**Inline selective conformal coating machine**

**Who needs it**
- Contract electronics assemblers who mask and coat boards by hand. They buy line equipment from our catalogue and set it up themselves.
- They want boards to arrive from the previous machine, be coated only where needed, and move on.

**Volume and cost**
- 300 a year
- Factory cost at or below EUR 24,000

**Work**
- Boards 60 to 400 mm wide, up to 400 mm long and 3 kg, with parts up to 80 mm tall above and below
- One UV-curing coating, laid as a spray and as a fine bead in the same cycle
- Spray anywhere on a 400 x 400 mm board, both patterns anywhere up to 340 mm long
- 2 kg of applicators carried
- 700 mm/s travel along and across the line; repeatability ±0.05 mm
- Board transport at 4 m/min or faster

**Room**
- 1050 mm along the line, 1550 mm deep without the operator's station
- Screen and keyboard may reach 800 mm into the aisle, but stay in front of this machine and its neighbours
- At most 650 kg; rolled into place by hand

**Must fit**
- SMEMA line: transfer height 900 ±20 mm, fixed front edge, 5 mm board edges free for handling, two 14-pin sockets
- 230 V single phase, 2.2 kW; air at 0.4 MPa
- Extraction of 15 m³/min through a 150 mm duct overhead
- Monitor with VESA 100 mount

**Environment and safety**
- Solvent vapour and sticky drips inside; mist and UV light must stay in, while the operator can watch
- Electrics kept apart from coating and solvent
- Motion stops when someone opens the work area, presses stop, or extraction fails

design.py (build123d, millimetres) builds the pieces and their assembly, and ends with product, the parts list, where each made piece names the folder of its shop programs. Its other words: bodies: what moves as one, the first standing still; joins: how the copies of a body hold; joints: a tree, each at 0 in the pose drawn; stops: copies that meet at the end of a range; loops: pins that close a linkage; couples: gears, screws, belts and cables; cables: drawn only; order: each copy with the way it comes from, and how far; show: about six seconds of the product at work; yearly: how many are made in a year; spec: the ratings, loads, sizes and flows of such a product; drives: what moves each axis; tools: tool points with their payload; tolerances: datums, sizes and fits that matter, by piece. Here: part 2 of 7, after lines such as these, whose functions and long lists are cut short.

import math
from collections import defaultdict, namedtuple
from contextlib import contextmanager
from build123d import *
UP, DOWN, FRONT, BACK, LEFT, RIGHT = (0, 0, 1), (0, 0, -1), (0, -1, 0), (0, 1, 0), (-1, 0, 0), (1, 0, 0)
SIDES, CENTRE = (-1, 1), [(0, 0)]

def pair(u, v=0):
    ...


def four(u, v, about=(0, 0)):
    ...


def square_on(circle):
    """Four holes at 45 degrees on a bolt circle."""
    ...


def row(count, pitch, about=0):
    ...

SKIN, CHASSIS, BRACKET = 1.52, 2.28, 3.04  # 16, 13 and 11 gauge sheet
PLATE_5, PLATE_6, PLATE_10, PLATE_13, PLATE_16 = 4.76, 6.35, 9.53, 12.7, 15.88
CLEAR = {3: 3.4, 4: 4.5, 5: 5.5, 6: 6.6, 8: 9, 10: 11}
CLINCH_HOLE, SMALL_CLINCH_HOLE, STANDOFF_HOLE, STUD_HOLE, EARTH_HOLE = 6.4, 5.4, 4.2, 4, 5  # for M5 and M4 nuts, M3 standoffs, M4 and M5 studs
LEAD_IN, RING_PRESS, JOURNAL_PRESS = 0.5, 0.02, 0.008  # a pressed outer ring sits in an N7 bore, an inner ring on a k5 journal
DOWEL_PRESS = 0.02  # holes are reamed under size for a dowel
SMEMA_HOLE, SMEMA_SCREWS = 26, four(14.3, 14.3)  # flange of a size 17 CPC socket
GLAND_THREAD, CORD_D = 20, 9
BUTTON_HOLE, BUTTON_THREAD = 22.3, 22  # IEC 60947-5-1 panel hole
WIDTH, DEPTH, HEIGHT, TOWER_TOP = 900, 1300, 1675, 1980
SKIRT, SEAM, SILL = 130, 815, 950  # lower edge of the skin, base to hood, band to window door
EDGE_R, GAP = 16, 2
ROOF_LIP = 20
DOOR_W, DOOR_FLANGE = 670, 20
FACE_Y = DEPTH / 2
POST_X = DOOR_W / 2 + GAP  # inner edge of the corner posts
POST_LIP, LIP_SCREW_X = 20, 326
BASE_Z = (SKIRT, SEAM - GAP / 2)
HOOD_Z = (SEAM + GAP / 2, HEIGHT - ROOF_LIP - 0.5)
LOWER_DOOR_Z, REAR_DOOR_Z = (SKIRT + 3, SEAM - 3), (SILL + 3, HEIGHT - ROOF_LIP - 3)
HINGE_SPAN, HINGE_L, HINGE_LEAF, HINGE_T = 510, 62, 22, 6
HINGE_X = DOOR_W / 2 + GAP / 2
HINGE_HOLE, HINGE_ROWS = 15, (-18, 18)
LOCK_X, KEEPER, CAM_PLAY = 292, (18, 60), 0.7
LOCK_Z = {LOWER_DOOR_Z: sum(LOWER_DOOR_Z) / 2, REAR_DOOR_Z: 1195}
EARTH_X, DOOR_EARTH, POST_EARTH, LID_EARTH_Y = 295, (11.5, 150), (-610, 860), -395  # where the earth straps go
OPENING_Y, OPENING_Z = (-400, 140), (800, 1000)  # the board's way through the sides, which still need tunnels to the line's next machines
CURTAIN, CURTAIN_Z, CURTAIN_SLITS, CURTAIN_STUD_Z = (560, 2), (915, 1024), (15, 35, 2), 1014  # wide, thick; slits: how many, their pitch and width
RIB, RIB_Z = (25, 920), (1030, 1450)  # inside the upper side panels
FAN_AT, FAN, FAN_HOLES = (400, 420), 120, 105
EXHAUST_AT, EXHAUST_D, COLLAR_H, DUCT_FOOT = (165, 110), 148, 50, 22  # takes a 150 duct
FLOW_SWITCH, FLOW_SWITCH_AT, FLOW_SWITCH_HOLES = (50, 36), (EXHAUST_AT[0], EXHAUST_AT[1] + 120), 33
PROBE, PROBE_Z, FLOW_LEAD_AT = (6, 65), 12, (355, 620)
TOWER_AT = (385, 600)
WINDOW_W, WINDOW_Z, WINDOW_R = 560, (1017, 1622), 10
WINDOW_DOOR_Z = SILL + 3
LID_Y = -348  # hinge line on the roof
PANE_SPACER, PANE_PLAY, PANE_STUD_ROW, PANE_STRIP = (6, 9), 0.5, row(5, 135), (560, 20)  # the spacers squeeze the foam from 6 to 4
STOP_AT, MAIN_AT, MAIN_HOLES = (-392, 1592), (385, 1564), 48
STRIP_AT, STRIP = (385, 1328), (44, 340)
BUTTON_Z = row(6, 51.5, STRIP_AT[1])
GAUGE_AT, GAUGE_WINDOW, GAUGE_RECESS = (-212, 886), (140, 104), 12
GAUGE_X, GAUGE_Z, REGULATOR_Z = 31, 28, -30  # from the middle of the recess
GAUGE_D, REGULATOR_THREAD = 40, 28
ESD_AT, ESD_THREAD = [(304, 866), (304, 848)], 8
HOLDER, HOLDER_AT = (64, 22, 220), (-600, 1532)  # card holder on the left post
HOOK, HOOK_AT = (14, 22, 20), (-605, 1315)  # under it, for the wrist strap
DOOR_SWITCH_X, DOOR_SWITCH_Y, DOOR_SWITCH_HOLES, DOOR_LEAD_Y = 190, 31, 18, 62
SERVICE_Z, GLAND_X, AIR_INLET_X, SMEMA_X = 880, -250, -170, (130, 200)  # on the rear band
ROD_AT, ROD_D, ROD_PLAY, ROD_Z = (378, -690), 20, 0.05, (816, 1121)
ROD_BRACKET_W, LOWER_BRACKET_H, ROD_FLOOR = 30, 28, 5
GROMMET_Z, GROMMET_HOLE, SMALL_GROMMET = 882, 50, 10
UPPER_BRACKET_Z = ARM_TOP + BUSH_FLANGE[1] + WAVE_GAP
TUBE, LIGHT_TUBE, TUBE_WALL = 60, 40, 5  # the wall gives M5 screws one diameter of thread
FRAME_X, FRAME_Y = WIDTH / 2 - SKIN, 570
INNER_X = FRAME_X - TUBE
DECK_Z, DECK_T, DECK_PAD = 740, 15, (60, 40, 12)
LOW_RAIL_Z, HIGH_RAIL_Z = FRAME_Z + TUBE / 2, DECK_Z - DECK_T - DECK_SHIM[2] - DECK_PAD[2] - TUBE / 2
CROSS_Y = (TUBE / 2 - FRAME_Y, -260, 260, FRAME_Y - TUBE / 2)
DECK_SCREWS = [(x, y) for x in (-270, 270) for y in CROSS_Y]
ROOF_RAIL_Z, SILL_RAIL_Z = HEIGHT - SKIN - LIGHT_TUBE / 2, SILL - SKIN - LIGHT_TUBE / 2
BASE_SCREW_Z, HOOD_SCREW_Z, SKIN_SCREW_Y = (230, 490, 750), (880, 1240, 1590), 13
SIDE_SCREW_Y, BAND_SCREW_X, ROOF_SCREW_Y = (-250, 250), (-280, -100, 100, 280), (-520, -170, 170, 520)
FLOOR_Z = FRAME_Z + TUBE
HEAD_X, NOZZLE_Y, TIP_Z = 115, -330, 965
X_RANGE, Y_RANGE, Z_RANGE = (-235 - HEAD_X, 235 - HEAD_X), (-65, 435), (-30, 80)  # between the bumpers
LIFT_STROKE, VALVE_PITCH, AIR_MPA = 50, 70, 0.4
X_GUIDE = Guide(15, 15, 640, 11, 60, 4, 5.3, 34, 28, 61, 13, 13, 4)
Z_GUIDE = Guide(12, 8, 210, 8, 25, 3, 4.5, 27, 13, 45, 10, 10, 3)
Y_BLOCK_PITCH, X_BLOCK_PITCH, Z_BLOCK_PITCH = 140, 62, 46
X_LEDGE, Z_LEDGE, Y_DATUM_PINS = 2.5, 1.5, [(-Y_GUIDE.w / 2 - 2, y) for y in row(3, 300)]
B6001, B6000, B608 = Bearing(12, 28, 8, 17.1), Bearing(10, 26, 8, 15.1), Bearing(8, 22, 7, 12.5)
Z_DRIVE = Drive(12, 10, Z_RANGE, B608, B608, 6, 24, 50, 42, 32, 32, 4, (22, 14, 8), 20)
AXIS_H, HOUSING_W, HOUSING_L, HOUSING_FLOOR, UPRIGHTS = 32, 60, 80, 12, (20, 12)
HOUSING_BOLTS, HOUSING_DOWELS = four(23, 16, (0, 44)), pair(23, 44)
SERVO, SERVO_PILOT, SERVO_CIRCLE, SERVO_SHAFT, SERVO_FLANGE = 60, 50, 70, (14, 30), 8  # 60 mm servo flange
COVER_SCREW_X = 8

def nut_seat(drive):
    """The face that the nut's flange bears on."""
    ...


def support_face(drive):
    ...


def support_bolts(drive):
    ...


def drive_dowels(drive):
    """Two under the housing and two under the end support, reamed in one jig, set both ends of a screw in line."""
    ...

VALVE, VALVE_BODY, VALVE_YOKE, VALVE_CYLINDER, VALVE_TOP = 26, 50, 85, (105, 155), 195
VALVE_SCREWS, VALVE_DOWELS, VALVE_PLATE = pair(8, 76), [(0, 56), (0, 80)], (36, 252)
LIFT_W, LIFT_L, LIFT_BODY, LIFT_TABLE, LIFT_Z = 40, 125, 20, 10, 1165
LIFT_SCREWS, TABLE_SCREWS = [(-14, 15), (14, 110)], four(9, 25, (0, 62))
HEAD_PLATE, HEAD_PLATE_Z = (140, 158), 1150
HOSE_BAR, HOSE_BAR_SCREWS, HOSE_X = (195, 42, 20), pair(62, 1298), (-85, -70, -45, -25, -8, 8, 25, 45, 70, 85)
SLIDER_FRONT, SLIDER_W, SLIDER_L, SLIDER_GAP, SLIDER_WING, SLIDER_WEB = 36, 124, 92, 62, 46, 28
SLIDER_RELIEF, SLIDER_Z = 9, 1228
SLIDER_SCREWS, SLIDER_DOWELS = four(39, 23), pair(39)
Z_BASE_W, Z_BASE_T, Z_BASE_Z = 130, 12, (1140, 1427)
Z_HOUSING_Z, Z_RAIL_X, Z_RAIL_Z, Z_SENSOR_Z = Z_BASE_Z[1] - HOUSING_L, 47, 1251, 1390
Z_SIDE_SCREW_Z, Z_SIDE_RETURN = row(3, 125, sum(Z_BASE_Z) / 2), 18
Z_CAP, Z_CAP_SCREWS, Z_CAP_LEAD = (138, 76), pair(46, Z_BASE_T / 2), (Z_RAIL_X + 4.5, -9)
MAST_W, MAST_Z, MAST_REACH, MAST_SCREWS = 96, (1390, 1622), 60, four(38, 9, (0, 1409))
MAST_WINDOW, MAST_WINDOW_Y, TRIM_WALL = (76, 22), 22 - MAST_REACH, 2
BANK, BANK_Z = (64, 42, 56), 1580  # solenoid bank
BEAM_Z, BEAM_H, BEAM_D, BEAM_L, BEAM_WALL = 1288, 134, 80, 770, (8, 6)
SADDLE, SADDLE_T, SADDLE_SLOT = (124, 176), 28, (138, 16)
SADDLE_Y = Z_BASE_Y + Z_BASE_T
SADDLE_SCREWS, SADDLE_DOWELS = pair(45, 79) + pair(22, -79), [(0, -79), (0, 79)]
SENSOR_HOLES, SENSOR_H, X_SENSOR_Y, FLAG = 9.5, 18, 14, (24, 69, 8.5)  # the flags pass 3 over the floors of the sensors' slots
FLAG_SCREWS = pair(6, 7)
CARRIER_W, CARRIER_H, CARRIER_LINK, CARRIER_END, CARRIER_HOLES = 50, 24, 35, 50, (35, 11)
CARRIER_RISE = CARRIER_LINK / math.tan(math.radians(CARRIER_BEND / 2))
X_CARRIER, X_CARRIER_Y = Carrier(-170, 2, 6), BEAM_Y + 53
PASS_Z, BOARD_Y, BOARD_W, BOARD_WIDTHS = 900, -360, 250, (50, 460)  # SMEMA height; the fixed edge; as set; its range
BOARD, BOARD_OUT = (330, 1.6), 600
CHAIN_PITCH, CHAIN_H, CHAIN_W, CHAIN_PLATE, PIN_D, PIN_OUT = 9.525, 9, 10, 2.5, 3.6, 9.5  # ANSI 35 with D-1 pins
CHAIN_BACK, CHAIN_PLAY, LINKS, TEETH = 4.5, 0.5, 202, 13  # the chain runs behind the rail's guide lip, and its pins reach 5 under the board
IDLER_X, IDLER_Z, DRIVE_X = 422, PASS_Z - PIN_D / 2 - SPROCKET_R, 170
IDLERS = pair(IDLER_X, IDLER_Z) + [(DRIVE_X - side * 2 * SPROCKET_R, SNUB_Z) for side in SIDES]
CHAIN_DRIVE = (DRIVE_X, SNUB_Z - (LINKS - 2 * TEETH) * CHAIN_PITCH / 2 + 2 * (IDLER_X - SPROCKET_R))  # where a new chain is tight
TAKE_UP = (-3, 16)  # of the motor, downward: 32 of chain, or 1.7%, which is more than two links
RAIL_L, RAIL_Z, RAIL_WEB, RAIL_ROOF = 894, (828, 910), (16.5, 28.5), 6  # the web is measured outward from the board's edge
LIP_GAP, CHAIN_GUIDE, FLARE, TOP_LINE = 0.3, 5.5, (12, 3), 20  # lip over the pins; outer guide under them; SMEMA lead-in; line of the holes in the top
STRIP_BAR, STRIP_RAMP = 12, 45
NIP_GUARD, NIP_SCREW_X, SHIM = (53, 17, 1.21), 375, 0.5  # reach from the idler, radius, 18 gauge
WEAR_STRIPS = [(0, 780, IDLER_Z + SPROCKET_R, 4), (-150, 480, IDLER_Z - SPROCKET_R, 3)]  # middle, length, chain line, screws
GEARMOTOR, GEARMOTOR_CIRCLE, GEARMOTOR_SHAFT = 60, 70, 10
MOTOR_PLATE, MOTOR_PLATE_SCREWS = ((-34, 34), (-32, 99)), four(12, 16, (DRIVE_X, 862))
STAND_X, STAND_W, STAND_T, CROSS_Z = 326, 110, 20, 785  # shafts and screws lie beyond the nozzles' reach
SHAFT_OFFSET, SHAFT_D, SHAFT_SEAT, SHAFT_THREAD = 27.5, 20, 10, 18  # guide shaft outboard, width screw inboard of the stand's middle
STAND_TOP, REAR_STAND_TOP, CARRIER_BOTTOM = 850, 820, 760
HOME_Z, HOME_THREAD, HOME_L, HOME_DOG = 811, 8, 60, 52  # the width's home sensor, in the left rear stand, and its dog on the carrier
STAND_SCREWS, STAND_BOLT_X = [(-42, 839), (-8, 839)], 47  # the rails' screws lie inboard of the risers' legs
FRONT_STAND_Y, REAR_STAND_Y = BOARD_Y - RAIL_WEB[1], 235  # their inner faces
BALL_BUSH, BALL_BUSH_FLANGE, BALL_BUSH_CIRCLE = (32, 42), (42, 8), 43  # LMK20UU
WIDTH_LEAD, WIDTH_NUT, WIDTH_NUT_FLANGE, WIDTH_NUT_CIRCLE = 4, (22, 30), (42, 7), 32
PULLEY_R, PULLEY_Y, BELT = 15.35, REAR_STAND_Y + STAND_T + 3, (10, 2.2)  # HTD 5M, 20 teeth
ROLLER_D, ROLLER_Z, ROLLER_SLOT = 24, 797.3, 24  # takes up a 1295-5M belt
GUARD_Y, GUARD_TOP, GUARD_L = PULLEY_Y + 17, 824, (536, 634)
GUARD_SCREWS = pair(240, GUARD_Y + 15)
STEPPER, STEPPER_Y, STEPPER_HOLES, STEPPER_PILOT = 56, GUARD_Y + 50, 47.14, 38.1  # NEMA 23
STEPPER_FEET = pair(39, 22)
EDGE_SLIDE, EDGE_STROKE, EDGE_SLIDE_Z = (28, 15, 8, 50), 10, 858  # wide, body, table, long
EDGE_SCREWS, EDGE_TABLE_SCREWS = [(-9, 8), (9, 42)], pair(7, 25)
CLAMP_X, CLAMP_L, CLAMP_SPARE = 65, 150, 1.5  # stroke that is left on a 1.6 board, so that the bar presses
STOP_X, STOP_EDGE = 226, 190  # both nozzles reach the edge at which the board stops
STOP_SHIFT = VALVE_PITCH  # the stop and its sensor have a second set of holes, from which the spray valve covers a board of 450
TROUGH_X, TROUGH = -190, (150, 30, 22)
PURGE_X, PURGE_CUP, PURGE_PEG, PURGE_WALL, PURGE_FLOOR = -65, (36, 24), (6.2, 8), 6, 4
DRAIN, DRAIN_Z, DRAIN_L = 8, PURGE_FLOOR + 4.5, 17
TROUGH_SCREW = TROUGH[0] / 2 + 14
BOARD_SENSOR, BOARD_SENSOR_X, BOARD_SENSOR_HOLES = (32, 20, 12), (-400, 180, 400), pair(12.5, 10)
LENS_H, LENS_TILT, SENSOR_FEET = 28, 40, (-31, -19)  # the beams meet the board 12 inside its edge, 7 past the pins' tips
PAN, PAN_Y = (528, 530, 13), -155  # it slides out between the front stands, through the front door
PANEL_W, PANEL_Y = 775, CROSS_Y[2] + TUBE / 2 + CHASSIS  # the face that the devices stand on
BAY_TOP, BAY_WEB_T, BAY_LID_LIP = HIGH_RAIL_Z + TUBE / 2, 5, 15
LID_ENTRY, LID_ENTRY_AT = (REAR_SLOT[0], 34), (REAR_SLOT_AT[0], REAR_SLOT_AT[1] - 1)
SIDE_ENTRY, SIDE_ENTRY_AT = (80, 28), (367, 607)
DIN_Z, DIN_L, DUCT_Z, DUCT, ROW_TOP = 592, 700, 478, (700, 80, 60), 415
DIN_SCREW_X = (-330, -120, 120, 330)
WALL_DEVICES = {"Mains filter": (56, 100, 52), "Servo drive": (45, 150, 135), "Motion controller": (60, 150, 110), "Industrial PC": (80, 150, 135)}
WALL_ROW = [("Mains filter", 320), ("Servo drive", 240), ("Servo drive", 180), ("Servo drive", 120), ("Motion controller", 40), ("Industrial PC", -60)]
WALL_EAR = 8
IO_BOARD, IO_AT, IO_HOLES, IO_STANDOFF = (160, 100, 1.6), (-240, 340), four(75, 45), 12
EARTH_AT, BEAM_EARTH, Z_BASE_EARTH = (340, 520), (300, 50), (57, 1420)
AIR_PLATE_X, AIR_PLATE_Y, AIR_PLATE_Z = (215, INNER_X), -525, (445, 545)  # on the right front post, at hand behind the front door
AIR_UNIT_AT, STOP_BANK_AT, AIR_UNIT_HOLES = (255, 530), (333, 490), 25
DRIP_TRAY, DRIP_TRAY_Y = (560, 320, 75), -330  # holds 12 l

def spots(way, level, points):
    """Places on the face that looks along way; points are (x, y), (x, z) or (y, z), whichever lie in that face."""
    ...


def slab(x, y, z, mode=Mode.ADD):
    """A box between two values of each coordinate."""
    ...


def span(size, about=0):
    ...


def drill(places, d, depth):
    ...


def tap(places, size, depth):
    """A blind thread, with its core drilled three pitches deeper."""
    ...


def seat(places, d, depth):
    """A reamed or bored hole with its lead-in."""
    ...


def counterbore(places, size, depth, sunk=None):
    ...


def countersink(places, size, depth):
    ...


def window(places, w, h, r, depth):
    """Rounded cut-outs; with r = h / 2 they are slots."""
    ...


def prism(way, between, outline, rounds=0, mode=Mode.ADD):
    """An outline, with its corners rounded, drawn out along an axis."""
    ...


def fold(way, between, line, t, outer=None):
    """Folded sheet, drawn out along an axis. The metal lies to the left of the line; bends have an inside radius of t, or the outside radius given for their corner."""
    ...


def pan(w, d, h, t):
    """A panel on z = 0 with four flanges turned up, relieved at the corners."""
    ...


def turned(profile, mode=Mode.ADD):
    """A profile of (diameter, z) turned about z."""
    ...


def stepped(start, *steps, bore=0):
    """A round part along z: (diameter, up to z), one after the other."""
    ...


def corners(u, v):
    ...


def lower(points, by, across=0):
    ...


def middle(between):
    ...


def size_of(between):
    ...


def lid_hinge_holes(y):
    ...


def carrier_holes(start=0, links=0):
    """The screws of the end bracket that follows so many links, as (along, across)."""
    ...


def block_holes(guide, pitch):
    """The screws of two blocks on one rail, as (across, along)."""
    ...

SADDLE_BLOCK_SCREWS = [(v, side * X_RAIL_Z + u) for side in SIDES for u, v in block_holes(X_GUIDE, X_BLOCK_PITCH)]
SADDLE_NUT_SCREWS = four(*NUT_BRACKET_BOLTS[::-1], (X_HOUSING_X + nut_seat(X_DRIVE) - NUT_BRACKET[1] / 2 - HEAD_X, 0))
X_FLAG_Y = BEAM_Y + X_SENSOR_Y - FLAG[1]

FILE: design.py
def make_saddle():
    """Rides on the four X blocks; the cover passes through its slot, and its wings (y = 0) carry the Z base."""
    with BuildPart() as saddle:
        slab(span(SADDLE[0]), (0, SADDLE_T), span(SADDLE[1]))
        slab(span(SADDLE[0]), (0, SADDLE_SLOT[1]), span(SADDLE_SLOT[0]), Mode.SUBTRACT)
        counterbore(spots(FRONT, SADDLE_SLOT[1], SADDLE_BLOCK_SCREWS), X_GUIDE.tap, SADDLE_T - SADDLE_SLOT[1])
        drill(spots(FRONT, SADDLE_SLOT[1], SADDLE_NUT_SCREWS), CLEAR[5], SADDLE_T - SADDLE_SLOT[1])
        tap(spots(FRONT, 0, SADDLE_SCREWS), 6, 14)
        seat(spots(FRONT, 0, SADDLE_DOWELS), 5 - DOWEL_PRESS, 13)
        tap(spots(UP, SADDLE[1] / 2, [(u, X_FLAG_Y - SADDLE_Y + v) for u, v in FLAG_SCREWS]), 3, 7)
    return saddle.part


def make_sensor_flag():
    """Its blade runs through the slot sensors of X and Y."""
    with BuildPart() as flag:
        fold(RIGHT, span(FLAG[0]), [(0, 0), (FLAG[1] - SKIN / 2, 0), (FLAG[1] - SKIN / 2, -FLAG[2])], SKIN)
        drill(spots(UP, SKIN, FLAG_SCREWS), CLEAR[3], SKIN)
    return flag.part


# ================================================================ Z module
def make_z_base():
    """y = 0 is its front, z = 0 the middle of the bridge."""
    def front(points, above=0):
        return spots(FRONT, 0, lower(points, BEAM_Z - above))

    heights = [z - BEAM_Z for z in Z_BASE_Z]
    with BuildPart() as base:
        slab(span(Z_BASE_W), (0, Z_BASE_T), heights)
        slab((-Z_BASE_W / 2, -Z_RAIL_X - Z_GUIDE.w / 2), (-Z_LEDGE, 0), heights)
        counterbore(spots(FRONT, 0, SADDLE_SCREWS), 6, Z_BASE_T)
        seat(spots(BACK, Z_BASE_T, SADDLE_DOWELS), 5, Z_BASE_T)
        drill(front([p for z in row(Z_GUIDE.count, Z_GUIDE.pitch, Z_RAIL_Z) for p in pair(Z_RAIL_X, z)]), Z_GUIDE.screw, Z_BASE_T)
        drill(front(HOUSING_BOLTS + support_bolts(Z_DRIVE), Z_HOUSING_Z) + front(MAST_SCREWS + [Z_BASE_EARTH]), 5, Z_BASE_T)
        seat(front(drive_dowels(Z_DRIVE), Z_HOUSING_Z), 4 - DOWEL_PRESS, Z_BASE_T)
        drill(front([(Z_RAIL_X, Z_SENSOR_Z + side * SENSOR_HOLES) for side in SIDES]), 3, Z_BASE_T)
        for way in (LEFT, RIGHT):
            tap(spots(way, way[0] * Z_BASE_W / 2, [(Z_BASE_T / 2, z - BEAM_Z) for z in Z_SIDE_SCREW_Z]), 4, 8)
        tap(spots(UP, heights[1], Z_CAP_SCREWS), 4, 8)
    return base.part


SLIDER_BACK = AXIS_H - Z_GUIDE.height
SLIDER_SEAT = Z_HOUSING_Z + nut_seat(Z_DRIVE) - SLIDER_Z
SLIDER_BLOCK_SCREWS = [(side * Z_RAIL_X + u, v) for side in SIDES for u, v in block_holes(Z_GUIDE, Z_BLOCK_PITCH)]
SLIDER_GRIP = 9  # metal under the heads of the block screws
Z_FLAG_SCREWS = [(Z_RAIL_X + 9, y) for y in (-12, 4)]


def make_z_slider():
    """Two legs on the Z blocks and a web for the nut, about the screw's axis; its wings reach out between the covers."""
    with BuildPart() as slider:
        slab(span(SLIDER_W), (-SLIDER_FRONT, SLIDER_BACK), span(SLIDER_L))
        for z in ((SLIDER_SEAT, SLIDER_L / 2), (-SLIDER_L / 2, SLIDER_SEAT - SLIDER_WEB)):
            slab(span(SLIDER_GAP), (-SLIDER_FRONT, SLIDER_BACK), z, Mode.SUBTRACT)
        for x in (span(SLIDER_GAP), (SLIDER_WING, SLIDER_W / 2), (-SLIDER_W / 2, -SLIDER_WING)):
            slab(x, (-SLIDER_FRONT, SLIDER_RELIEF - SLIDER_FRONT), span(SLIDER_L), Mode.SUBTRACT)
        counterbore(spots(FRONT, -SLIDER_FRONT, SLIDER_BLOCK_SCREWS), Z_GUIDE.tap, SLIDER_FRONT + SLIDER_BACK, SLIDER_FRONT + SLIDER_BACK - SLIDER_GRIP)
        tap(spots(FRONT, -SLIDER_FRONT, SLIDER_SCREWS), 5, 13)
        seat(spots(FRONT, -SLIDER_FRONT, SLIDER_DOWELS), 5 - DOWEL_PRESS, 10)
        seat(spots(UP, SLIDER_SEAT, CENTRE), Z_DRIVE.nut, SLIDER_WEB)
        tap(spots(UP, SLIDER_SEAT, square_on(Z_DRIVE.circle)), Z_DRIVE.bolt, 12)
        tap(spots(UP, SLIDER_L / 2, Z_FLAG_SCREWS), 3, 6)
    return slider.part


def make_z_flag():
    """Stands on the slider's right leg; x = 0 lies over the right rail, y is the slider's."""
    reach = Z_SENSOR_Z - SLIDER_Z - SLIDER_L / 2 - Z_RANGE[1] + 4
    with BuildPart() as flag:
        fold(BACK, (-18, SLIDER_BACK + 2), [(-SKIN / 2, reach), (-SKIN / 2, 0), (14, 0)], SKIN)
        drill(spots(UP, SKIN, lower(Z_FLAG_SCREWS, 0, Z_RAIL_X)), CLEAR[3], SKIN)
    return flag.part


Z_COVER_SCREWS = pair(COVER_SCREW_X, UPRIGHTS[0] / 2) + pair(COVER_SCREW_X, support_face(Z_DRIVE) - Z_DRIVE.support / 2)


def make_z_cover():
    with BuildPart() as cover:
        prism(BACK, (-SKIN, 0), corners(span(SLIDER_GAP - 4), (Z_BASE_Z[0] - Z_HOUSING_Z, HOUSING_L)), 2)
        drill(spots(FRONT, -SKIN, Z_COVER_SCREWS), CLEAR[4], SKIN)
    return cover.part


def make_z_side_cover():
    """The same on both sides, turned over; x = 0 lies on the base's edge, y = 0 on its front."""
    front = -AXIS_H - SERVO / 2 - SKIN
    with BuildPart() as cover:
        fold(UP, span(size_of(Z_BASE_Z)), [(SKIN - Z_SIDE_RETURN, front), (SKIN, front), (SKIN, Z_BASE_T)], SKIN)
        drill(spots(RIGHT, SKIN, [(Z_BASE_T / 2, z - middle(Z_BASE_Z)) for z in Z_SIDE_SCREW_Z]), CLEAR[4], SKIN)
    return cover.part


def make_z_cap():
    """Shuts the Z module's top on both sides of the motor's flange; y = 0 lies over the base's front."""
    w, rear, notch = Z_CAP[0] / 2, Z_BASE_T - 0.5, SERVO / 2 + 1
    front, back = rear - Z_CAP[1], notch - AXIS_H
    with BuildPart() as cap:
        prism(UP, (0, SKIN), [(-w, rear), (-w, front), (-notch, front), (-notch, back), (notch, back), (notch, front), (w, front), (w, rear)], 3)
        drill(spots(UP, SKIN, Z_CAP_SCREWS), CLEAR[4], SKIN)
        drill(spots(UP, SKIN, [Z_CAP_LEAD]), SMALL_GROMMET, SKIN)
    return cap.part


CARRIER_ARM_Z = BEAM_Z + BEAM_H / 2 + CARRIER_RISE
CARRIER_ARM_X = carrier_holes(X_CARRIER.loop, X_CARRIER.high)[0][0] - HEAD_X + 12
CARRIER_ARM_SCREWS = [(CARRIER_ARM_X + u, CARRIER_ARM_Z - 26) for u in (-10, 10)]
CARRIER_ARM_NUTS = lower(carrier_holes(X_CARRIER.loop, X_CARRIER.high), -X_CARRIER_Y)
BANK_SCREWS = pair(BANK[0] / 2 + 6, BANK_Z)


def make_hose_mast():
    """Stands behind the Z motor, carries the solenoids and leads the hoses over it."""
    top = size_of(MAST_Z)
    with BuildPart() as mast:
        fold(RIGHT, span(MAST_W), [(BRACKET, 0), (BRACKET, top), (-MAST_REACH, top)], BRACKET)
        drill(spots(BACK, BRACKET, lower(MAST_SCREWS, MAST_Z[0])), CLEAR[5], BRACKET)
        drill(spots(BACK, BRACKET, lower(CARRIER_ARM_SCREWS + BANK_SCREWS, MAST_Z[0])), SMALL_CLINCH_HOLE, BRACKET)
        window(spots(UP, top, [(0, MAST_WINDOW_Y)]), *MAST_WINDOW, MAST_WINDOW[1] / 2, BRACKET)
    return mast.part


def make_carrier_arm():
    reach = X_CARRIER_Y - SADDLE_Y - BRACKET
    with BuildPart() as arm:
        fold(RIGHT, span(40), [(reach + CARRIER_W / 2, 0), (0, 0), (0, -36)], BRACKET)
        drill(spots(BACK, BRACKET, lower(CARRIER_ARM_SCREWS, CARRIER_ARM_Z, CARRIER_ARM_X)), CLEAR[4], BRACKET)
        drill(spots(UP, 0, lower(CARRIER_ARM_NUTS, SADDLE_Y + BRACKET, HEAD_X + CARRIER_ARM_X)), SMALL_CLINCH_HOLE, BRACKET)
    return arm.part


# ================================================================ head
def make_head_plate():
    """y = 0 is its front, z = 0 the slider's middle."""
    w, foot, low, top = HEAD_PLATE[0] / 2, VALVE_PITCH / 2 + LIFT_W / 2 + 3, HEAD_PLATE_Z - SLIDER_Z, HEAD_PLATE_Z + HEAD_PLATE[1] - SLIDER_Z
    with BuildPart() as plate:
        prism(BACK, (0, PLATE_10), [(-foot, low), (foot, low), (w, low + 50), (w, top), (-w, top), (-w, low + 50)], 5)
        counterbore(spots(FRONT, 0, SLIDER_SCREWS), 5, PLATE_10)
        seat(spots(BACK, PLATE_10, SLIDER_DOWELS), 5, PLATE_10)
        drill(spots(FRONT, 0, [(x + u, LIFT_Z - SLIDER_Z + v) for x in row(2, VALVE_PITCH) for u, v in LIFT_SCREWS] + lower(HOSE_BAR_SCREWS, SLIDER_Z)), 4, PLATE_10)
    return plate.part


HOSE_BAR_Z = HEAD_PLATE_Z + HEAD_PLATE[1] + 2
HOSE_HOLES = {x: -LIFT_BODY / 2 - 3 if 20 < abs(x) < 50 else 10 - HOSE_BAR[1] for x in HOSE_X}  # the lifts' ports lie further back


def make_hose_bar():
    """Combs the hoses on their way down to the lifts and valves."""
    with BuildPart() as bar:
        fold(RIGHT, span(HOSE_BAR[0]), [(0, -HOSE_BAR[2] + 2), (0, 0), (-HOSE_BAR[1], 0)], SKIN)
        drill(spots(FRONT, -SKIN, lower(HOSE_BAR_SCREWS, HOSE_BAR_Z)), CLEAR[4], SKIN)
        drill(spots(UP, 0, HOSE_HOLES.items()), SMALL_GROMMET, SKIN)
    return bar.part


def make_valve_plate():
    """Hangs a valve under its lift; the slots set the nozzle's height, and two dowels bring a cleaned valve back to its place. z = 0 is the nozzle's tip."""
    with BuildPart() as plate:
        prism(BACK, (0, PLATE_6), corners(span(VALVE_PLATE[0]), (VALVE_BODY, VALVE_BODY + VALVE_PLATE[1])), 4)
        window(spots(FRONT, 0, lower(TABLE_SCREWS, TIP_Z - LIFT_Z)), CLEAR[4], 12, CLEAR[4] / 2, PLATE_6)
        drill(spots(FRONT, 0, VALVE_SCREWS), 4, PLATE_6)
        seat(spots(FRONT, 0, VALVE_DOWELS), 3 - DOWEL_PRESS, PLATE_6)
    return plate.part


# ================================================================ conveyor: y = 0 is the board's edge, z = 0 its underside
def rail_section(side):
    """As (y, z); side is -1 for the front rail, 1 for the rear one. The lip guides the board, and the groove behind it the chain."""
    low, top = (z - PASS_Z for z in RAIL_Z)
    roof, (lip, guide) = top - RAIL_ROOF, span(CHAIN_W + 2 * CHAIN_PLAY, CHAIN_BACK + CHAIN_W / 2)
    groove = [(0, LIP_GAP), (lip, LIP_GAP), (lip, roof), (guide, roof), (guide, -CHAIN_GUIDE), (RAIL_WEB[0], -CHAIN_GUIDE)]
    return [(side * u, z) for u, z in [(RAIL_WEB[0], low), (RAIL_WEB[1], low), (RAIL_WEB[1], top), (0, top), *groove]]


def rail_flares(side):
    """The lead-in at each end of the lip, from its root to the rail's end."""
    return [[(end * (RAIL_L / 2 - FLARE[0]), 0), (end * RAIL_L / 2, side * FLARE[1])] for end in SIDES]


def strip_screws(strip):
    x, length, chain_line, count = strip
    return [(u, chain_line - CHAIN_H / 2 - STRIP_BAR / 2) for u in row(count, (length - 60) / (count - 1), x)]


def stand_screws(side):
    return [(side * u, z) for u, z in STAND_SCREWS]


RAIL_STAND_SCREWS = [(side * STAND_X + u, z) for side in SIDES for u, z in stand_screws(side)]


def conveyor_rail(side):
    outward, web = (0, side, 0), size_of(RAIL_WEB)

    def through(points):
        return spots(outward, side * RAIL_WEB[1], lower(points, PASS_Z))

    def on_top(xs):
        return spots(UP, RAIL_Z[1] - PASS_Z, [(x, side * TOP_LINE) for x in xs])

    with BuildPart() as rail:
        prism(RIGHT, span(RAIL_L), rail_section(side))
        for root, mouth in rail_flares(side):
            prism(UP, (0, RAIL_Z[1] - PASS_Z), [root, mouth, (mouth[0], 0)], mode=Mode.SUBTRACT)
        drill(through(IDLERS + RAIL_STAND_SCREWS), 6, web)
        drill(through(MOTOR_PLATE_SCREWS), 5, web)
        drill(through([p for strip in WEAR_STRIPS for p in strip_screws(strip)]), 4, web)
        if side < 0:
            tap(through([(x + u, EDGE_SLIDE_Z + v) for x in (CLAMP_X, STOP_X, STOP_X + STOP_SHIFT) for u, v in EDGE_SCREWS]), 3, 7)
            tap(on_top([x + u for x in (*BOARD_SENSOR_X, BOARD_SENSOR_X[1] + STOP_SHIFT) for u in SENSOR_FEET]), 3, 7)
            tap(on_top([TROUGH_X - TROUGH_SCREW, TROUGH_X + TROUGH_SCREW]), 4, 8)
            drill(on_top([PURGE_X]), 6.5, 10)
    return rail.part


def make_front_rail():
    return conveyor_rail(-1)


def make_rear_rail():
    return conveyor_rail(1)


def wear_strip(strip, threads=()):
    """The chain slides on it, and runs on over a ramp."""
    end, half, ramp = strip[1] / 2, STRIP_BAR / 2, STRIP_BAR * math.tan(math.radians(STRIP_RAMP))
    with BuildPart() as bar:
        prism(BACK, span(STRIP_BAR), [(-end, -half), (end, -half), (end - ramp, half), (ramp - end, half)])
        countersink(spots(BACK, STRIP_BAR / 2, [(u - strip[0], 0) for u, _ in strip_screws(strip)]), 4, STRIP_BAR)
        if threads:
            drill(spots(BACK, STRIP_BAR / 2, threads), 4, STRIP_BAR)
    return bar.part


def make_wear_strip():
    return wear_strip(WEAR_STRIPS[0], pair(NIP_SCREW_X))


def make_return_strip():
    return wear_strip(WEAR_STRIPS[1])


NIP_SCREWS = pair(NIP_SCREW_X, strip_screws(WEAR_STRIPS[0])[0][1])


def make_nip_guard():
    """Keeps the fingers of whoever feeds a board out from between chain and idler; about the left idler, inside the loop of pins."""
    reach, r, t = NIP_GUARD
    with BuildPart() as guard:
        with BuildSketch(Plane.XZ) as outline:
            Circle(r)
            Rectangle(reach, 2 * r, align=(Align.MIN, Align.CENTER))
            fillet(outline.vertices().group_by(Axis.X)[-1], 3)
        extrude(amount=t / 2, both=True)
        drill(spots(BACK, t / 2, CENTRE), CLEAR[6], t)
        drill(spots(BACK, t / 2, lower(NIP_SCREWS[:1], IDLER_Z, IDLERS[0][0])), CLEAR[4], t)
    return guard.part


def make_motor_plate():
    """About the gearmotor's shaft. With the four screws in its slots loose, the motor's weight takes up the chain."""
    slots = lower(MOTOR_PLATE_SCREWS, CHAIN_DRIVE[1] - middle(TAKE_UP), DRIVE_X)
    with BuildPart() as plate:
        prism(BACK, span(PLATE_6), corners(*MOTOR_PLATE), 6)
        drill(spots(BACK, PLATE_6 / 2, CENTRE), 24.5, PLATE_6)
        drill(spots(BACK, PLATE_6 / 2, square_on(GEARMOTOR_CIRCLE)), 5, PLATE_6)
        window(spots(BACK, PLATE_6 / 2, slots), CLEAR[5], size_of(TAKE_UP) + CLEAR[5], CLEAR[5] / 2, PLATE_6)
    return plate.part


def stand(side, top, holes=(), d=CLEAR[6]):
    """Holds a guide shaft and a width screw; y = 0 is its inner face, z = 0 their axes. side is the side of the machine, seen from its inner face."""
    shaft, screw, bolts = [(side * SHAFT_OFFSET, 0)], [(-side * SHAFT_OFFSET, 0)], pair(STAND_BOLT_X, -STAND_T / 2)
    with BuildPart() as block:
        slab(span(STAND_W), (-STAND_T, 0), (DECK_Z - CROSS_Z, top - CROSS_Z))
        seat(spots(BACK, 0, shaft), SHAFT_D, SHAFT_SEAT)
        drill(spots(BACK, 0, shaft), CLEAR[8], STAND_T)
        seat(spots(BACK, 0, screw), B6000.outer - RING_PRESS, B6000.w)
        drill(spots(BACK, 0, screw), B6000.outer - 4, STAND_T)
        if top == STAND_TOP:
            tap(spots(DOWN, DECK_Z - CROSS_Z, bolts), 8, 20)
        else:  # a cross rail lies under the rear stands, which are bolted from above
            drill(spots(DOWN, DECK_Z - CROSS_Z, bolts), CLEAR[8], top - DECK_Z)
        if holes:
            drill(spots(BACK, 0, lower(holes, CROSS_Z)), d, STAND_T)
    return block.part


def make_left_front_stand():
    return stand(-1, STAND_TOP, stand_screws(-1))


def make_right_front_stand():
    return stand(1, STAND_TOP, stand_screws(1))


def make_left_rear_stand():
    return stand(1, REAR_STAND_TOP, [(0, HOME_Z)], HOME_THREAD + 0.5)


def make_right_rear_stand():
    return stand(-1, REAR_STAND_TOP)


def rail_carrier(side):
    """Carries the rear rail on a ball bush, and is moved by a bronze nut."""
    with BuildPart() as block:
        slab(span(STAND_W), (0, STAND_T), (CARRIER_BOTTOM - CROSS_Z, STAND_TOP - CROSS_Z))
        for x, d, circle, size in ((side * SHAFT_OFFSET, BALL_BUSH[0], BALL_BUSH_CIRCLE, 5), (-side * SHAFT_OFFSET, WIDTH_NUT[0], WIDTH_NUT_CIRCLE, 4)):
            seat(spots(BACK, STAND_T, [(x, 0)]), d, STAND_T)
            tap(spots(BACK, STAND_T, lower(square_on(circle), 0, -x)), size, 11)
        drill(spots(BACK, STAND_T, lower(stand_screws(side), CROSS_Z)), CLEAR[6], STAND_T)
        if side < 0:
            tap(spots(BACK, STAND_T, [(0, HOME_Z - CROSS_Z)]), 5, 11)
    return block.part


def make_left_rail_carrier():
    return rail_carrier(-1)


def make_right_rail_carrier():
    return rail_carrier(1)


SHAFT_L = REAR_STAND_Y - FRONT_STAND_Y + 2 * SHAFT_SEAT


def make_guide_shaft():
    """Bought hardened and ground to h6; cut, chamfered and tapped at both ends."""
    with BuildPart() as shaft:
        Cylinder(SHAFT_D / 2 - 0.005, SHAFT_L)
        chamfer(shaft.edges().filter_by(GeomType.CIRCLE), LEAD_IN)
        tap(spots(UP, SHAFT_L / 2, CENTRE) + spots(DOWN, -SHAFT_L / 2, CENTRE), 8, SHAFT_THREAD)
    return shaft.part


def make_stepper_bracket():
    """y = 0 takes the motor's flange (NEMA 23), z = 0 lies on the deck."""
    axis = CROSS_Z - DECK_Z
    with BuildPart() as bracket:
        fold(RIGHT, span(2 * STEPPER_FEET[1][0] + 18), [(-BRACKET, axis + STEPPER / 2 + 4), (-BRACKET, 0), (STEPPER_FEET[1][1] + 12, 0)], BRACKET)
        drill(spots(BACK, 0, [(0, axis)]), STEPPER_PILOT + 0.4, BRACKET)
        drill(spots(BACK, 0, four(STEPPER_HOLES / 2, STEPPER_HOLES / 2, (0, axis))), SMALL_CLINCH_HOLE, BRACKET)
        drill(spots(UP, BRACKET, STEPPER_FEET), CLEAR[6], BRACKET)
    return bracket.part


def make_belt_guard():
    """Covers the width belt, and carries its tension roller in a slot; y = 0 is the inside of its wall, z = 0 lies on the deck."""
    top, front = GUARD_TOP - DECK_Z - CHASSIS, REAR_STAND_Y + 4 - GUARD_Y
    with BuildPart() as guard:
        fold(RIGHT, span(GUARD_L[1]), [(front, top - 40), (front, top), (0, top), (0, 0), (24, 0)], CHASSIS)
        for side in SIDES:  # its ends roof the pulleys, and clear the stands and the coupling
            end = [side * length / 2 for length in GUARD_L]
            slab(end, (front - CHASSIS, PULLEY_Y - 1 - GUARD_Y), (0, top + CHASSIS), Mode.SUBTRACT)
            slab(end, (0, 24), (0, top - 12), Mode.SUBTRACT)
        window(spots(BACK, CHASSIS, [(0, ROLLER_Z - DECK_Z)]), CLEAR[6], ROLLER_SLOT, CLEAR[6] / 2, CHASSIS)
        drill(spots(UP, CHASSIS, lower(GUARD_SCREWS, GUARD_Y)), CLEAR[5], CHASSIS)
    return guard.part


EDGE_TABLE_Y = -RAIL_WEB[1] - EDGE_SLIDE[1] - EDGE_SLIDE[2]


def edge_finger(length, tip, spare=0):
    """Reaches from an air slide over the front rail, and down within the board's free edge; the slots set its tip."""
    over = RAIL_Z[1] - PASS_Z + 3 + spare
    with BuildPart() as finger:
        fold(RIGHT, span(length), [(EDGE_TABLE_Y, EDGE_SLIDE_Z - PASS_Z + 15), (EDGE_TABLE_Y, over), (2.5, over), (2.5, tip)], CHASSIS)
        window(spots(BACK, EDGE_TABLE_Y, lower(EDGE_TABLE_SCREWS, PASS_Z - EDGE_SLIDE_Z - spare)), CLEAR[3], 9, CLEAR[3] / 2, CHASSIS)
    return finger.part


def make_clamp_bar():
    return edge_finger(CLAMP_L, BOARD[1], CLAMP_SPARE)


def make_stop_finger():
    return edge_finger(2 * (STOP_X - STOP_EDGE), 0.3)


SENSOR_AT = Plane(origin=(-BOARD_SENSOR[2] / 2, 0, LENS_H), x_dir=BACK, z_dir=RIGHT).location * Rot(0, 0, LENS_TILT)  # on its bracket


def make_sensor_bracket():
    """Holds a board sensor aslant, to look past the chain into the open; the origin lies on the rail, under the lens."""
    face, holes = -BOARD_SENSOR[2] / 2, [(SENSOR_AT * Pos(p)).position for p in BOARD_SENSOR_HOLES]
    with BuildPart() as bracket:
        fold(BACK, (-22, 10), [(SENSOR_FEET[0] - 6, 0), (face, 0), (face, LENS_H + 22)], CHASSIS)
        drill(spots(UP, CHASSIS, [(x, 0) for x in SENSOR_FEET]), CLEAR[3], CHASSIS)
        drill(spots(RIGHT, face, [(p.Y, p.Z) for p in holes]), 3, CHASSIS)
    return bracket.part


def channel(length, w, h):
    """A tray's floor and long sides; its ends are welded in."""
    with BuildPart() as tray:
        fold(RIGHT, span(length), [(-w / 2, h), (-w / 2, 0), (w / 2, 0), (w / 2, h)], SKIN)
    return tray.part


def channel_end(w, h):
    with BuildPart() as end:
        slab((0, SKIN), span(w), (0, h))
        fillet(end.edges().filter_by(Axis.X).group_by(Axis.Z)[0], 2 * SKIN)
    return end.part


def make_soak_trough():
    return channel(*TROUGH)


def make_trough_end():
    """Closes the trough; a thumb screw holds its foot on the rail."""
    with BuildPart() as end:
        fold(BACK, span(TROUGH[1] + 4), [(0, TROUGH[2] + 4), (0, 0), (22, 0)], SKIN)
        drill(spots(UP, SKIN, [(TROUGH_SCREW - TROUGH[0] / 2, 0)]), CLEAR[4], SKIN)
    return end.part


def make_purge_cup():
    """It drains at its floor, through a hose to the waste bottle."""
    (d, h), (peg, deep), wall = PURGE_CUP, PURGE_PEG, PURGE_WALL
    with BuildPart() as cup:
        turned([(0, -deep), (peg - 2 * LEAD_IN, -deep), (peg, LEAD_IN - deep), (peg, 0), (d, 0), (d, h), (d - 2 * wall, h), (d - 2 * wall, PURGE_FLOOR), (0, PURGE_FLOOR)])
        drill(spots(FRONT, -d / 2, [(0, DRAIN_Z)]), DRAIN, d / 2)
    return cup.part


def make_spill_pan():
    return channel(*PAN)


def make_spill_pan_end():
    return channel_end(*PAN[1:])


def make_drip_tray():
    return channel(*DRIP_TRAY)


def make_drip_tray_end():
    return channel_end(*DRIP_TRAY[1:])


# ================================================================ electrical panel
def wall_screws(name, x):
    return [(x, ROW_TOP + WALL_EAR), (x, ROW_TOP - WALL_DEVICES[name][1] - WALL_EAR)]


PANEL_Z = FLOOR_Z + SKIN
IO_SCREWS = lower(IO_HOLES, -IO_AT[1], -IO_AT[0])
STOP_BANK_SCREWS = lower(pair(BANK[0] / 2 + 6), -STOP_BANK_AT[1], -STOP_BANK_AT[0])
AIR_UNIT_SCREWS = lower(pair(AIR_UNIT_HOLES), -AIR_UNIT_AT[1], -AIR_UNIT_AT[0])
DEVICE_SCREWS = [(x, z) for x in DIN_SCREW_X for z in (DIN_Z, DUCT_Z)] + [p for device in WALL_ROW for p in wall_screws(*device)]

def make_electrical_panel():
    """The bay's front wall; y = 0 carries the electrics."""
    with BuildPart() as panel:
        fold(RIGHT, span(PANEL_W), [(-TUBE + 10, 0), (0, 0), (0, HIGH_RAIL_Z + 20 - PANEL_Z)], CHASSIS)
        drill(spots(UP, CHASSIS, pair(LIP_SCREW_X, CROSS_Y[2] - PANEL_Y)) + spots(BACK, 0, pair(LIP_SCREW_X, HIGH_RAIL_Z - PANEL_Z)), CLEAR[6], CHASSIS)
        drill(spots(BACK, 0, lower(DEVICE_SCREWS, PANEL_Z)), SMALL_CLINCH_HOLE, CHASSIS)
        drill(spots(BACK, 0, lower(IO_SCREWS, PANEL_Z)), STANDOFF_HOLE, CHASSIS)
        drill(spots(BACK, 0, lower([EARTH_AT], PANEL_Z)), EARTH_HOLE, CHASSIS)
        window(spots(BACK, 0, lower(pair(*SIDE_ENTRY_AT), PANEL_Z)), *SIDE_ENTRY[::-1], SIDE_ENTRY[1] / 2, CHASSIS)
    return panel.part


def make_bay_web():
    """Shuts the gap beside the panel, between the side rails."""
    with BuildPart() as web:
        slab(span(TUBE), span(BAY_WEB_T), (0, HIGH_RAIL_Z - TUBE / 2 - FLOOR_Z))
    return web.part


BAY_LID_Z, BAY_LID_SCREWS = BAY_TOP + SKIN, [p for y in CROSS_Y[2:] for p in pair(LIP_SCREW_X, y)]
CORD_AT, SWITCH_LEAD_AT = (-GLAND_X, FRAME_Y + 30), (-DOOR_SWITCH_X, FACE_Y - DOOR_LEAD_Y)
SMEMA_LEADS = [lower(pair(8, FRAME_Y + 36), 0, x) for x in SMEMA_X]
BAY_LEADS = [TOWER_AT, FLOW_LEAD_AT, SWITCH_LEAD_AT, *SMEMA_LEADS[0], *SMEMA_LEADS[1]]


def make_bay_lid():
    """z = 0 is its top. Its ears shut the rear corner posts; its tongue reaches to the door, and leaves room for the flange by the hinges."""
    w, ear, tongue, rear = INNER_X - 0.5, FRAME_X - 2.5, DOOR_W / 2 - 4, FACE_Y - 5
    flat, root = w - 2 * SKIN - 1, FRAME_Y + 2
    half = [(flat, CROSS_Y[2] - 28), (flat, root), (ear, root), (ear, rear - 10), (ear - 10, rear), (POST_X + 3, rear), (POST_X + 3, root + 2), (tongue, root + 2)]
    outline = [*half, (tongue, rear - DOOR_FLANGE), (tongue - 25, rear - DOOR_FLANGE), (tongue - 25, rear), (-tongue, rear), *[(-x, y) for x, y in half[::-1]]]
    with BuildPart() as lid:
        prism(UP, (-SKIN, 0), outline)
        fold(BACK, (CROSS_Y[2] + TUBE / 2 + 4, CROSS_Y[3] - TUBE / 2 - 2), [(w, -BAY_LID_LIP), (w, 0), (-w, 0), (-w, -BAY_LID_LIP)], SKIN)
        window(spots(UP, 0, [p for p in DECK_SCREWS if p[1] > 0]), DECK_PAD[0] + 8, DECK_PAD[1] + 8, 3, SKIN)
        window(spots(UP, 0, [LID_ENTRY_AT]), *LID_ENTRY, LID_ENTRY[1] / 2, SKIN)
        drill(spots(UP, 0, BAY_LID_SCREWS), CLEAR[6], SKIN)
        drill(spots(UP, 0, BAY_LEADS), SMALL_GROMMET, SKIN)
        drill(spots(UP, 0, [CORD_AT]), GLAND_THREAD + 0.3, SKIN)
    return lid.part


def make_air_plate():
    """Carries the air unit on its front and the lower solenoid bank on its back; x and z as in the machine."""
    with BuildPart() as plate:
        slab(AIR_PLATE_X, span(PLATE_5), AIR_PLATE_Z)
        fillet(plate.edges().filter_by(Axis.Y).group_by(Axis.X)[0], 8)
        drill(spots(BACK, PLATE_5 / 2, AIR_UNIT_SCREWS + STOP_BANK_SCREWS), 4, PLATE_5)
    return plate.part


def make_io_board():
    with BuildPart() as board:
        with BuildSketch():
            Rectangle(*IO_BOARD[:2])
            with Locations(*IO_HOLES):
                Circle(1.6, mode=Mode.SUBTRACT)
        extrude(amount=IO_BOARD[2])
    return board.part


# ================================================================ skin: folded sheet, its screws at the sides and under the doors
def hinge_rows(door_z):
    return [z + along for z in row(2, HINGE_SPAN, middle(door_z)) for along in HINGE_ROWS]


def corner_post(side, heights, screw_z, lip_z):
    """The folded post at a front corner, as a feature: x as in the machine, y = 0 its front, z = 0 its lower edge."""
    lip, leg = FACE_Y - FRAME_Y, FACE_Y - FRAME_Y + TUBE / 2 - 0.5
    line = [(side * x, y) for x, y in [(POST_X - POST_LIP, lip - SKIN), (POST_X, lip - SKIN), (POST_X, 0), (WIDTH / 2, 0), (WIDTH / 2, leg)]]
    fold(UP, (0, size_of(heights)), line[::side], SKIN, {3 if side > 0 else 1: EDGE_R})
    drill(spots((side, 0, 0), side * WIDTH / 2, [(lip + TUBE / 2 - SKIN_SCREW_Y, z - heights[0]) for z in screw_z]), CLEAR[6], SKIN)
    drill(spots(FRONT, lip - SKIN, [(side * LIP_SCREW_X, z - heights[0]) for z in lip_z]), CLEAR[6], SKIN)


def pierce(points, d, heights):
    drill(spots(FRONT, 0, lower(points, heights[0])), d, SKIN)


def end_lip(side, heights, z):
    lip = FACE_Y - FRAME_Y
    slab((0, side * (POST_X + SKIN)), (lip - 4 * SKIN, lip), (z - heights[0], size_of(heights)), Mode.SUBTRACT)


def lower_post(side):
    """Its lip ends under the bay's lid."""
    corner_post(side, BASE_Z, BASE_SCREW_Z, (LOW_RAIL_Z, HIGH_RAIL_Z))
    end_lip(side, BASE_Z, BAY_TOP - 2)


def make_lower_hinge_post():
    with BuildPart() as post:
        lower_post(-1)
        pierce([(-HINGE_X - HINGE_HOLE, z) for z in hinge_rows(LOWER_DOOR_Z)], CLINCH_HOLE, BASE_Z)
    return post.part


def make_lower_lock_post():
    with BuildPart() as post:
        lower_post(1)
    return post.part


def make_upper_hinge_post():
    with BuildPart() as post:
        corner_post(-1, HOOD_Z, HOOD_SCREW_Z, (SILL_RAIL_Z,))
        pierce([(-HINGE_X - HINGE_HOLE, z) for z in hinge_rows(REAR_DOOR_Z)], CLINCH_HOLE, HOOD_Z)
    return post.part


def make_upper_lock_post():
    with BuildPart() as post:
        corner_post(1, HOOD_Z, HOOD_SCREW_Z, (SILL_RAIL_Z,))
    return post.part


def window_post(side):
    """Its lip ends above the door's buffer, and leaves the way free for the gas spring."""
    corner_post(side, HOOD_Z, HOOD_SCREW_Z, (SILL_RAIL_Z,))
    end_lip(side, HOOD_Z, WINDOW_Z[0])


def make_stop_post():
    with BuildPart() as post:
        window_post(-1)
        pierce([STOP_AT], BUTTON_HOLE, HOOD_Z)
    return post.part


ROD_BRACKETS = [(ROD_Z[0], ROD_Z[0] + LOWER_BRACKET_H), (UPPER_BRACKET_Z, ROD_Z[1])]
ROD_BRACKET_SCREWS = [pair(8), [(0, -16), (0, 16)]]
ROD_SCREWS = [(ROD_AT[0] + u, middle(z) + v) for z, screws in zip(ROD_BRACKETS, ROD_BRACKET_SCREWS) for u, v in screws]


def make_control_post():
    with BuildPart() as post:
        window_post(1)
        pierce([(STRIP_AT[0], z) for z in BUTTON_Z] + [MAIN_AT], BUTTON_HOLE, HOOD_Z)
        pierce(four(MAIN_HOLES / 2, MAIN_HOLES / 2, MAIN_AT), CLEAR[4], HOOD_Z)
        pierce([(ROD_AT[0], GROMMET_Z)], GROMMET_HOLE, HOOD_Z)
        pierce(ROD_SCREWS, CLEAR[6], HOOD_Z)
        drill(spots(LEFT, POST_X, lower([POST_EARTH], HOOD_Z[0], -FACE_Y)), EARTH_HOLE, SKIN)
    return post.part


def make_button_strip():
    with BuildPart() as strip:
        with BuildSketch():
            RectangleRounded(*STRIP, 4)
            with Locations(*[(0, z - STRIP_AT[1]) for z in BUTTON_Z]):
                Circle(BUTTON_HOLE / 2, mode=Mode.SUBTRACT)
        extrude(amount=SKIN)
    return strip.part


def make_card_holder():
    """A pocket for job cards, spot-welded to the left post's side; x = 0 lies on the post."""
    w, out, h = HOLDER
    with BuildPart() as holder:
        fold(BACK, span(w), [(-out, h / 2), (-out, -h / 2), (0, -h / 2), (0, 22 - h / 2)], SKIN)
    return holder.part


def make_strap_hook():
    """Spot-welded under the card holder; x = 0 lies on the post."""
    w, out, h = HOOK
    with BuildPart() as hook:
        fold(BACK, span(w), [(-out, 0), (h / 2 - out, -h / 2), (0, -h / 2), (0, h / 2)], SKIN)
    return hook.part


def make_door_keeper():
    """The door shuts against its front, and the lock's cam turns behind it."""
    with BuildPart() as keeper:
        slab((-KEEPER[0], 0), (0, BRACKET), span(KEEPER[1]))
    return keeper.part


ACTUATOR_SCREWS = lower(pair(DOOR_SWITCH_HOLES, 13), 0, -DOOR_SWITCH_X)


def service_door(heights, magnet):
    """Its outer face lies on z = 0; x is the machine's, and y runs downward. magnet is the edge with holes for one."""
    with BuildPart() as door:
        pan(DOOR_W, size_of(heights), DOOR_FLANGE, SKIN)
        drill(spots(UP, SKIN, [(HINGE_HOLE - HINGE_X, z - middle(heights)) for z in hinge_rows(heights)]), CLINCH_HOLE, SKIN)
        drill(spots(UP, SKIN, [(LOCK_X, middle(heights) - LOCK_Z[heights])]), BUTTON_HOLE, SKIN)
        drill(spots(LEFT, -DOOR_W / 2, [(-DOOR_EARTH[1], DOOR_EARTH[0])]), EARTH_HOLE, SKIN)
        drill(spots(magnet, magnet[1] * size_of(heights) / 2, ACTUATOR_SCREWS), CLEAR[3], SKIN)
    return door.part


def make_lower_door():
    return service_door(LOWER_DOOR_Z, FRONT)  # the panel door leaves these two holes free


def make_rear_door():
    return service_door(REAR_DOOR_Z, BACK)


BAND_Z = (HOOD_Z[0], SILL)
BAND_SCREW_Y = FACE_Y - FRAME_Y + LIGHT_TUBE / 2


def band():
    """The band under an upper door, as a feature; its ledge lies on the sill rail and carries the door's switch."""
    top, reach = size_of(BAND_Z), FACE_Y - FRAME_Y
    fold(RIGHT, span(DOOR_W), [(reach - 3, top), (0, top), (0, 0), (DOOR_FLANGE, 0)], SKIN)
    slab(span(2 * (POST_X - POST_LIP - 2)), (reach - 3, reach + LIGHT_TUBE), (top - SKIN, top))
    drill(spots(UP, top, [(x, BAND_SCREW_Y) for x in BAND_SCREW_X]), CLEAR[6], SKIN)
    drill(spots(UP, top, lower(pair(DOOR_SWITCH_HOLES, DOOR_SWITCH_Y), 0, -DOOR_SWITCH_X)), CLEAR[4], SKIN)
    drill(spots(UP, top, [(DOOR_SWITCH_X, DOOR_LEAD_Y)]), SMALL_GROMMET, SKIN)


def make_gauge_band():
    """A tab on its lower flange carries the front door's switch."""
    with BuildPart() as panel:
        band()
        slab(span(2 * DOOR_SWITCH_HOLES + 30, DOOR_SWITCH_X), (DOOR_FLANGE - SKIN, DOOR_SWITCH_Y + 9), (0, SKIN))
        drill(spots(UP, SKIN, lower(pair(DOOR_SWITCH_HOLES, DOOR_SWITCH_Y), 0, -DOOR_SWITCH_X)), CLEAR[4], SKIN)
        window(spots(FRONT, 0, lower([GAUGE_AT], BAND_Z[0])), *GAUGE_WINDOW, 3, SKIN)
        pierce(ESD_AT, ESD_THREAD + 0.3, BAND_Z)
    return panel.part


def make_service_band():
    with BuildPart() as panel:
        band()
        pierce([(GLAND_X, SERVICE_Z)], GLAND_THREAD + 0.3, BAND_Z)
        pierce([(AIR_INLET_X, SERVICE_Z)], BUTTON_HOLE, BAND_Z)
        pierce([(x, SERVICE_Z) for x in SMEMA_X], SMEMA_HOLE, BAND_Z)
        pierce([(x + u, SERVICE_Z + v) for x in SMEMA_X for u, v in SMEMA_SCREWS], CLEAR[3], BAND_Z)
    return panel.part


def make_gauge_pan():
    """The recess behind the band's window; z = 0 is its rear face."""
    with BuildPart() as recess:
        pan(GAUGE_WINDOW[0] + 8, GAUGE_WINDOW[1] + 8, GAUGE_RECESS, SKIN)
        drill(spots(UP, SKIN, pair(GAUGE_X, GAUGE_Z)), GAUGE_D + 0.5, SKIN)
        drill(spots(UP, SKIN, pair(GAUGE_X, REGULATOR_Z)), REGULATOR_THREAD + 0.5, SKIN)
    return recess.part


SIDE_W = 2 * (FRAME_Y - TUBE / 2 - 0.5)
SIDE_SCREW = FRAME_Y - TUBE / 2 - SKIN_SCREW_Y
LOWER_SIDE_SCREWS = [p for z in BASE_SCREW_Z for p in pair(SIDE_SCREW, z)] + [(y, z) for y in SIDE_SCREW_Y for z in (LOW_RAIL_Z, HIGH_RAIL_Z)]
UPPER_SIDE_SCREWS = [p for z in HOOD_SCREW_Z for p in pair(SIDE_SCREW, z)]
CURTAIN_STUDS = [(middle(OPENING_Y) + u, CURTAIN_STUD_Z) for u in PANE_STUD_ROW]


def make_lower_side_panel():
    """The same on both sides, with a fan's grille."""
    top = size_of(BASE_Z)
    with BuildPart() as panel:
        slab(span(SKIN), span(SIDE_W), (0, top))
        slab(span(SKIN), OPENING_Y, (OPENING_Z[0] - BASE_Z[0], top), Mode.SUBTRACT)
        drill(spots(RIGHT, SKIN / 2, lower(LOWER_SIDE_SCREWS, BASE_Z[0])), CLEAR[6], SKIN)
        drill(spots(RIGHT, SKIN / 2, lower(four(FAN_HOLES / 2, FAN_HOLES / 2, FAN_AT), BASE_Z[0])), CLEAR[4], SKIN)
        window(spots(RIGHT, SKIN / 2, [(FAN_AT[0], z - BASE_Z[0]) for z in row(11, 10, FAN_AT[1])]), 88, 5, 2.5, SKIN)
    return panel.part


def upper_side_panel(side):
    top, lip = size_of(HOOD_Z), 16
    with BuildPart() as panel:
        slab((-side * SKIN, 0), span(SIDE_W), (0, top - 2 * SKIN - 1))
        fold(BACK, span(2 * (FRAME_Y - TUBE - 3)), [(0, top - 50), (0, top), (-side * lip, top)][::side], SKIN)
        slab((-side * SKIN, 0), OPENING_Y, (0, OPENING_Z[1] - HOOD_Z[0]), Mode.SUBTRACT)
        drill(spots((side, 0, 0), 0, lower(UPPER_SIDE_SCREWS, HOOD_Z[0])), CLEAR[6], SKIN)
        drill(spots((side, 0, 0), 0, lower(CURTAIN_STUDS, HOOD_Z[0])), STUD_HOLE, SKIN)
    return panel.part


def make_left_side_panel():
    return upper_side_panel(-1)


def make_right_side_panel():
    return upper_side_panel(1)


def curtain_outline():
    """As (y, z), about the line of its studs."""
    (count, pitch, slit), (low, top), root = CURTAIN_SLITS, (z - CURTAIN_STUD_Z for z in CURTAIN_Z), OPENING_Z[1] - CURTAIN_STUD_Z
    slits = [p for y in row(count, pitch) for p in ((y - slit / 2, low), (y - slit / 2, root), (y + slit / 2, root), (y + slit / 2, low))]
    first, *others = corners(span(CURTAIN[0]), (low, top))
    return [first, *slits, *others]


def make_strip_curtain():
    """Holds back mist and UV light in the upper part of a side opening, which still needs a tunnel; tall parts on a board push its strips aside. It hangs on the same studs and strip as the pane."""
    with BuildPart() as curtain:
        prism(RIGHT, span(CURTAIN[1]), curtain_outline())
        drill(spots(RIGHT, CURTAIN[1] / 2, [(u, 0) for u in PANE_STUD_ROW]), CLEAR[4], CURTAIN[1])
    return curtain.part


def make_panel_rib():
    """Keeps a side panel off the moving bridge when someone leans on it; x = 0 lies on the panel."""
    with BuildPart() as rib:
        fold(BACK, span(RIB[1]), [(0, RIB[0]), (0, 0), (RIB[0], 0)], SKIN)
    return rib.part


ROOF_RAIL_X = INNER_X + LIGHT_TUBE / 2
ROOF_SCREWS = [(side * ROOF_RAIL_X, y) for side in SIDES for y in ROOF_SCREW_Y] + [(x, FRAME_Y - LIGHT_TUBE / 2) for x in BAND_SCREW_X]
FLOW_SWITCH_SCREWS = lower(pair(FLOW_SWITCH_HOLES), -FLOW_SWITCH_AT[1], -FLOW_SWITCH_AT[0])
CORNER_GAP = 0.5


def make_roof():
    """z = 0 is its top; the window door's lid lies in the notch."""
    w, d, inset = WIDTH / 2, FACE_Y, 2 * (EDGE_R + CORNER_GAP)
    with BuildPart() as roof:
        fold(BACK, span(DEPTH - inset), [(w, -ROOF_LIP), (w, 0), (-w, 0), (-w, -ROOF_LIP)], SKIN, {1: EDGE_R, 2: EDGE_R})
        fold(RIGHT, span(WIDTH - inset), [(d, -ROOF_LIP), (d, 0), (-d, 0), (-d, -ROOF_LIP)], SKIN, {1: EDGE_R, 2: EDGE_R})
        slab(span(2 * POST_X), (-d, LID_Y + GAP), (-ROOF_LIP, 0), Mode.SUBTRACT)
        drill(spots(UP, 0, ROOF_SCREWS), CLEAR[6], SKIN)
        drill(spots(UP, 0, lid_hinge_holes(LID_Y + HINGE_HOLE)), CLEAR[5], SKIN)
        drill(spots(UP, 0, [EXHAUST_AT]), EXHAUST_D - 8, SKIN)
        drill(spots(UP, 0, [TOWER_AT]), BUTTON_HOLE, SKIN)
        drill(spots(UP, 0, FLOW_SWITCH_SCREWS), SMALL_CLINCH_HOLE, SKIN)
        drill(spots(UP, 0, [FLOW_LEAD_AT]), SMALL_GROMMET, SKIN)
    return roof.part


def make_exhaust_collar():
    with BuildPart() as collar:
        stepped(0, (EXHAUST_D, COLLAR_H), bore=EXHAUST_D - 2 * SKIN)
        drill(spots(BACK, EXHAUST_D / 2, [(0, PROBE_Z)]), PROBE[0] + 0.5, 2 * SKIN)
    return collar.part


# ================================================================ window door: x as in the machine, y = 0 its front, z = 0 its lower edge
DOOR_TOP, LID_DEPTH = HEIGHT - WINDOW_DOOR_Z, FACE_Y + LID_Y - GAP
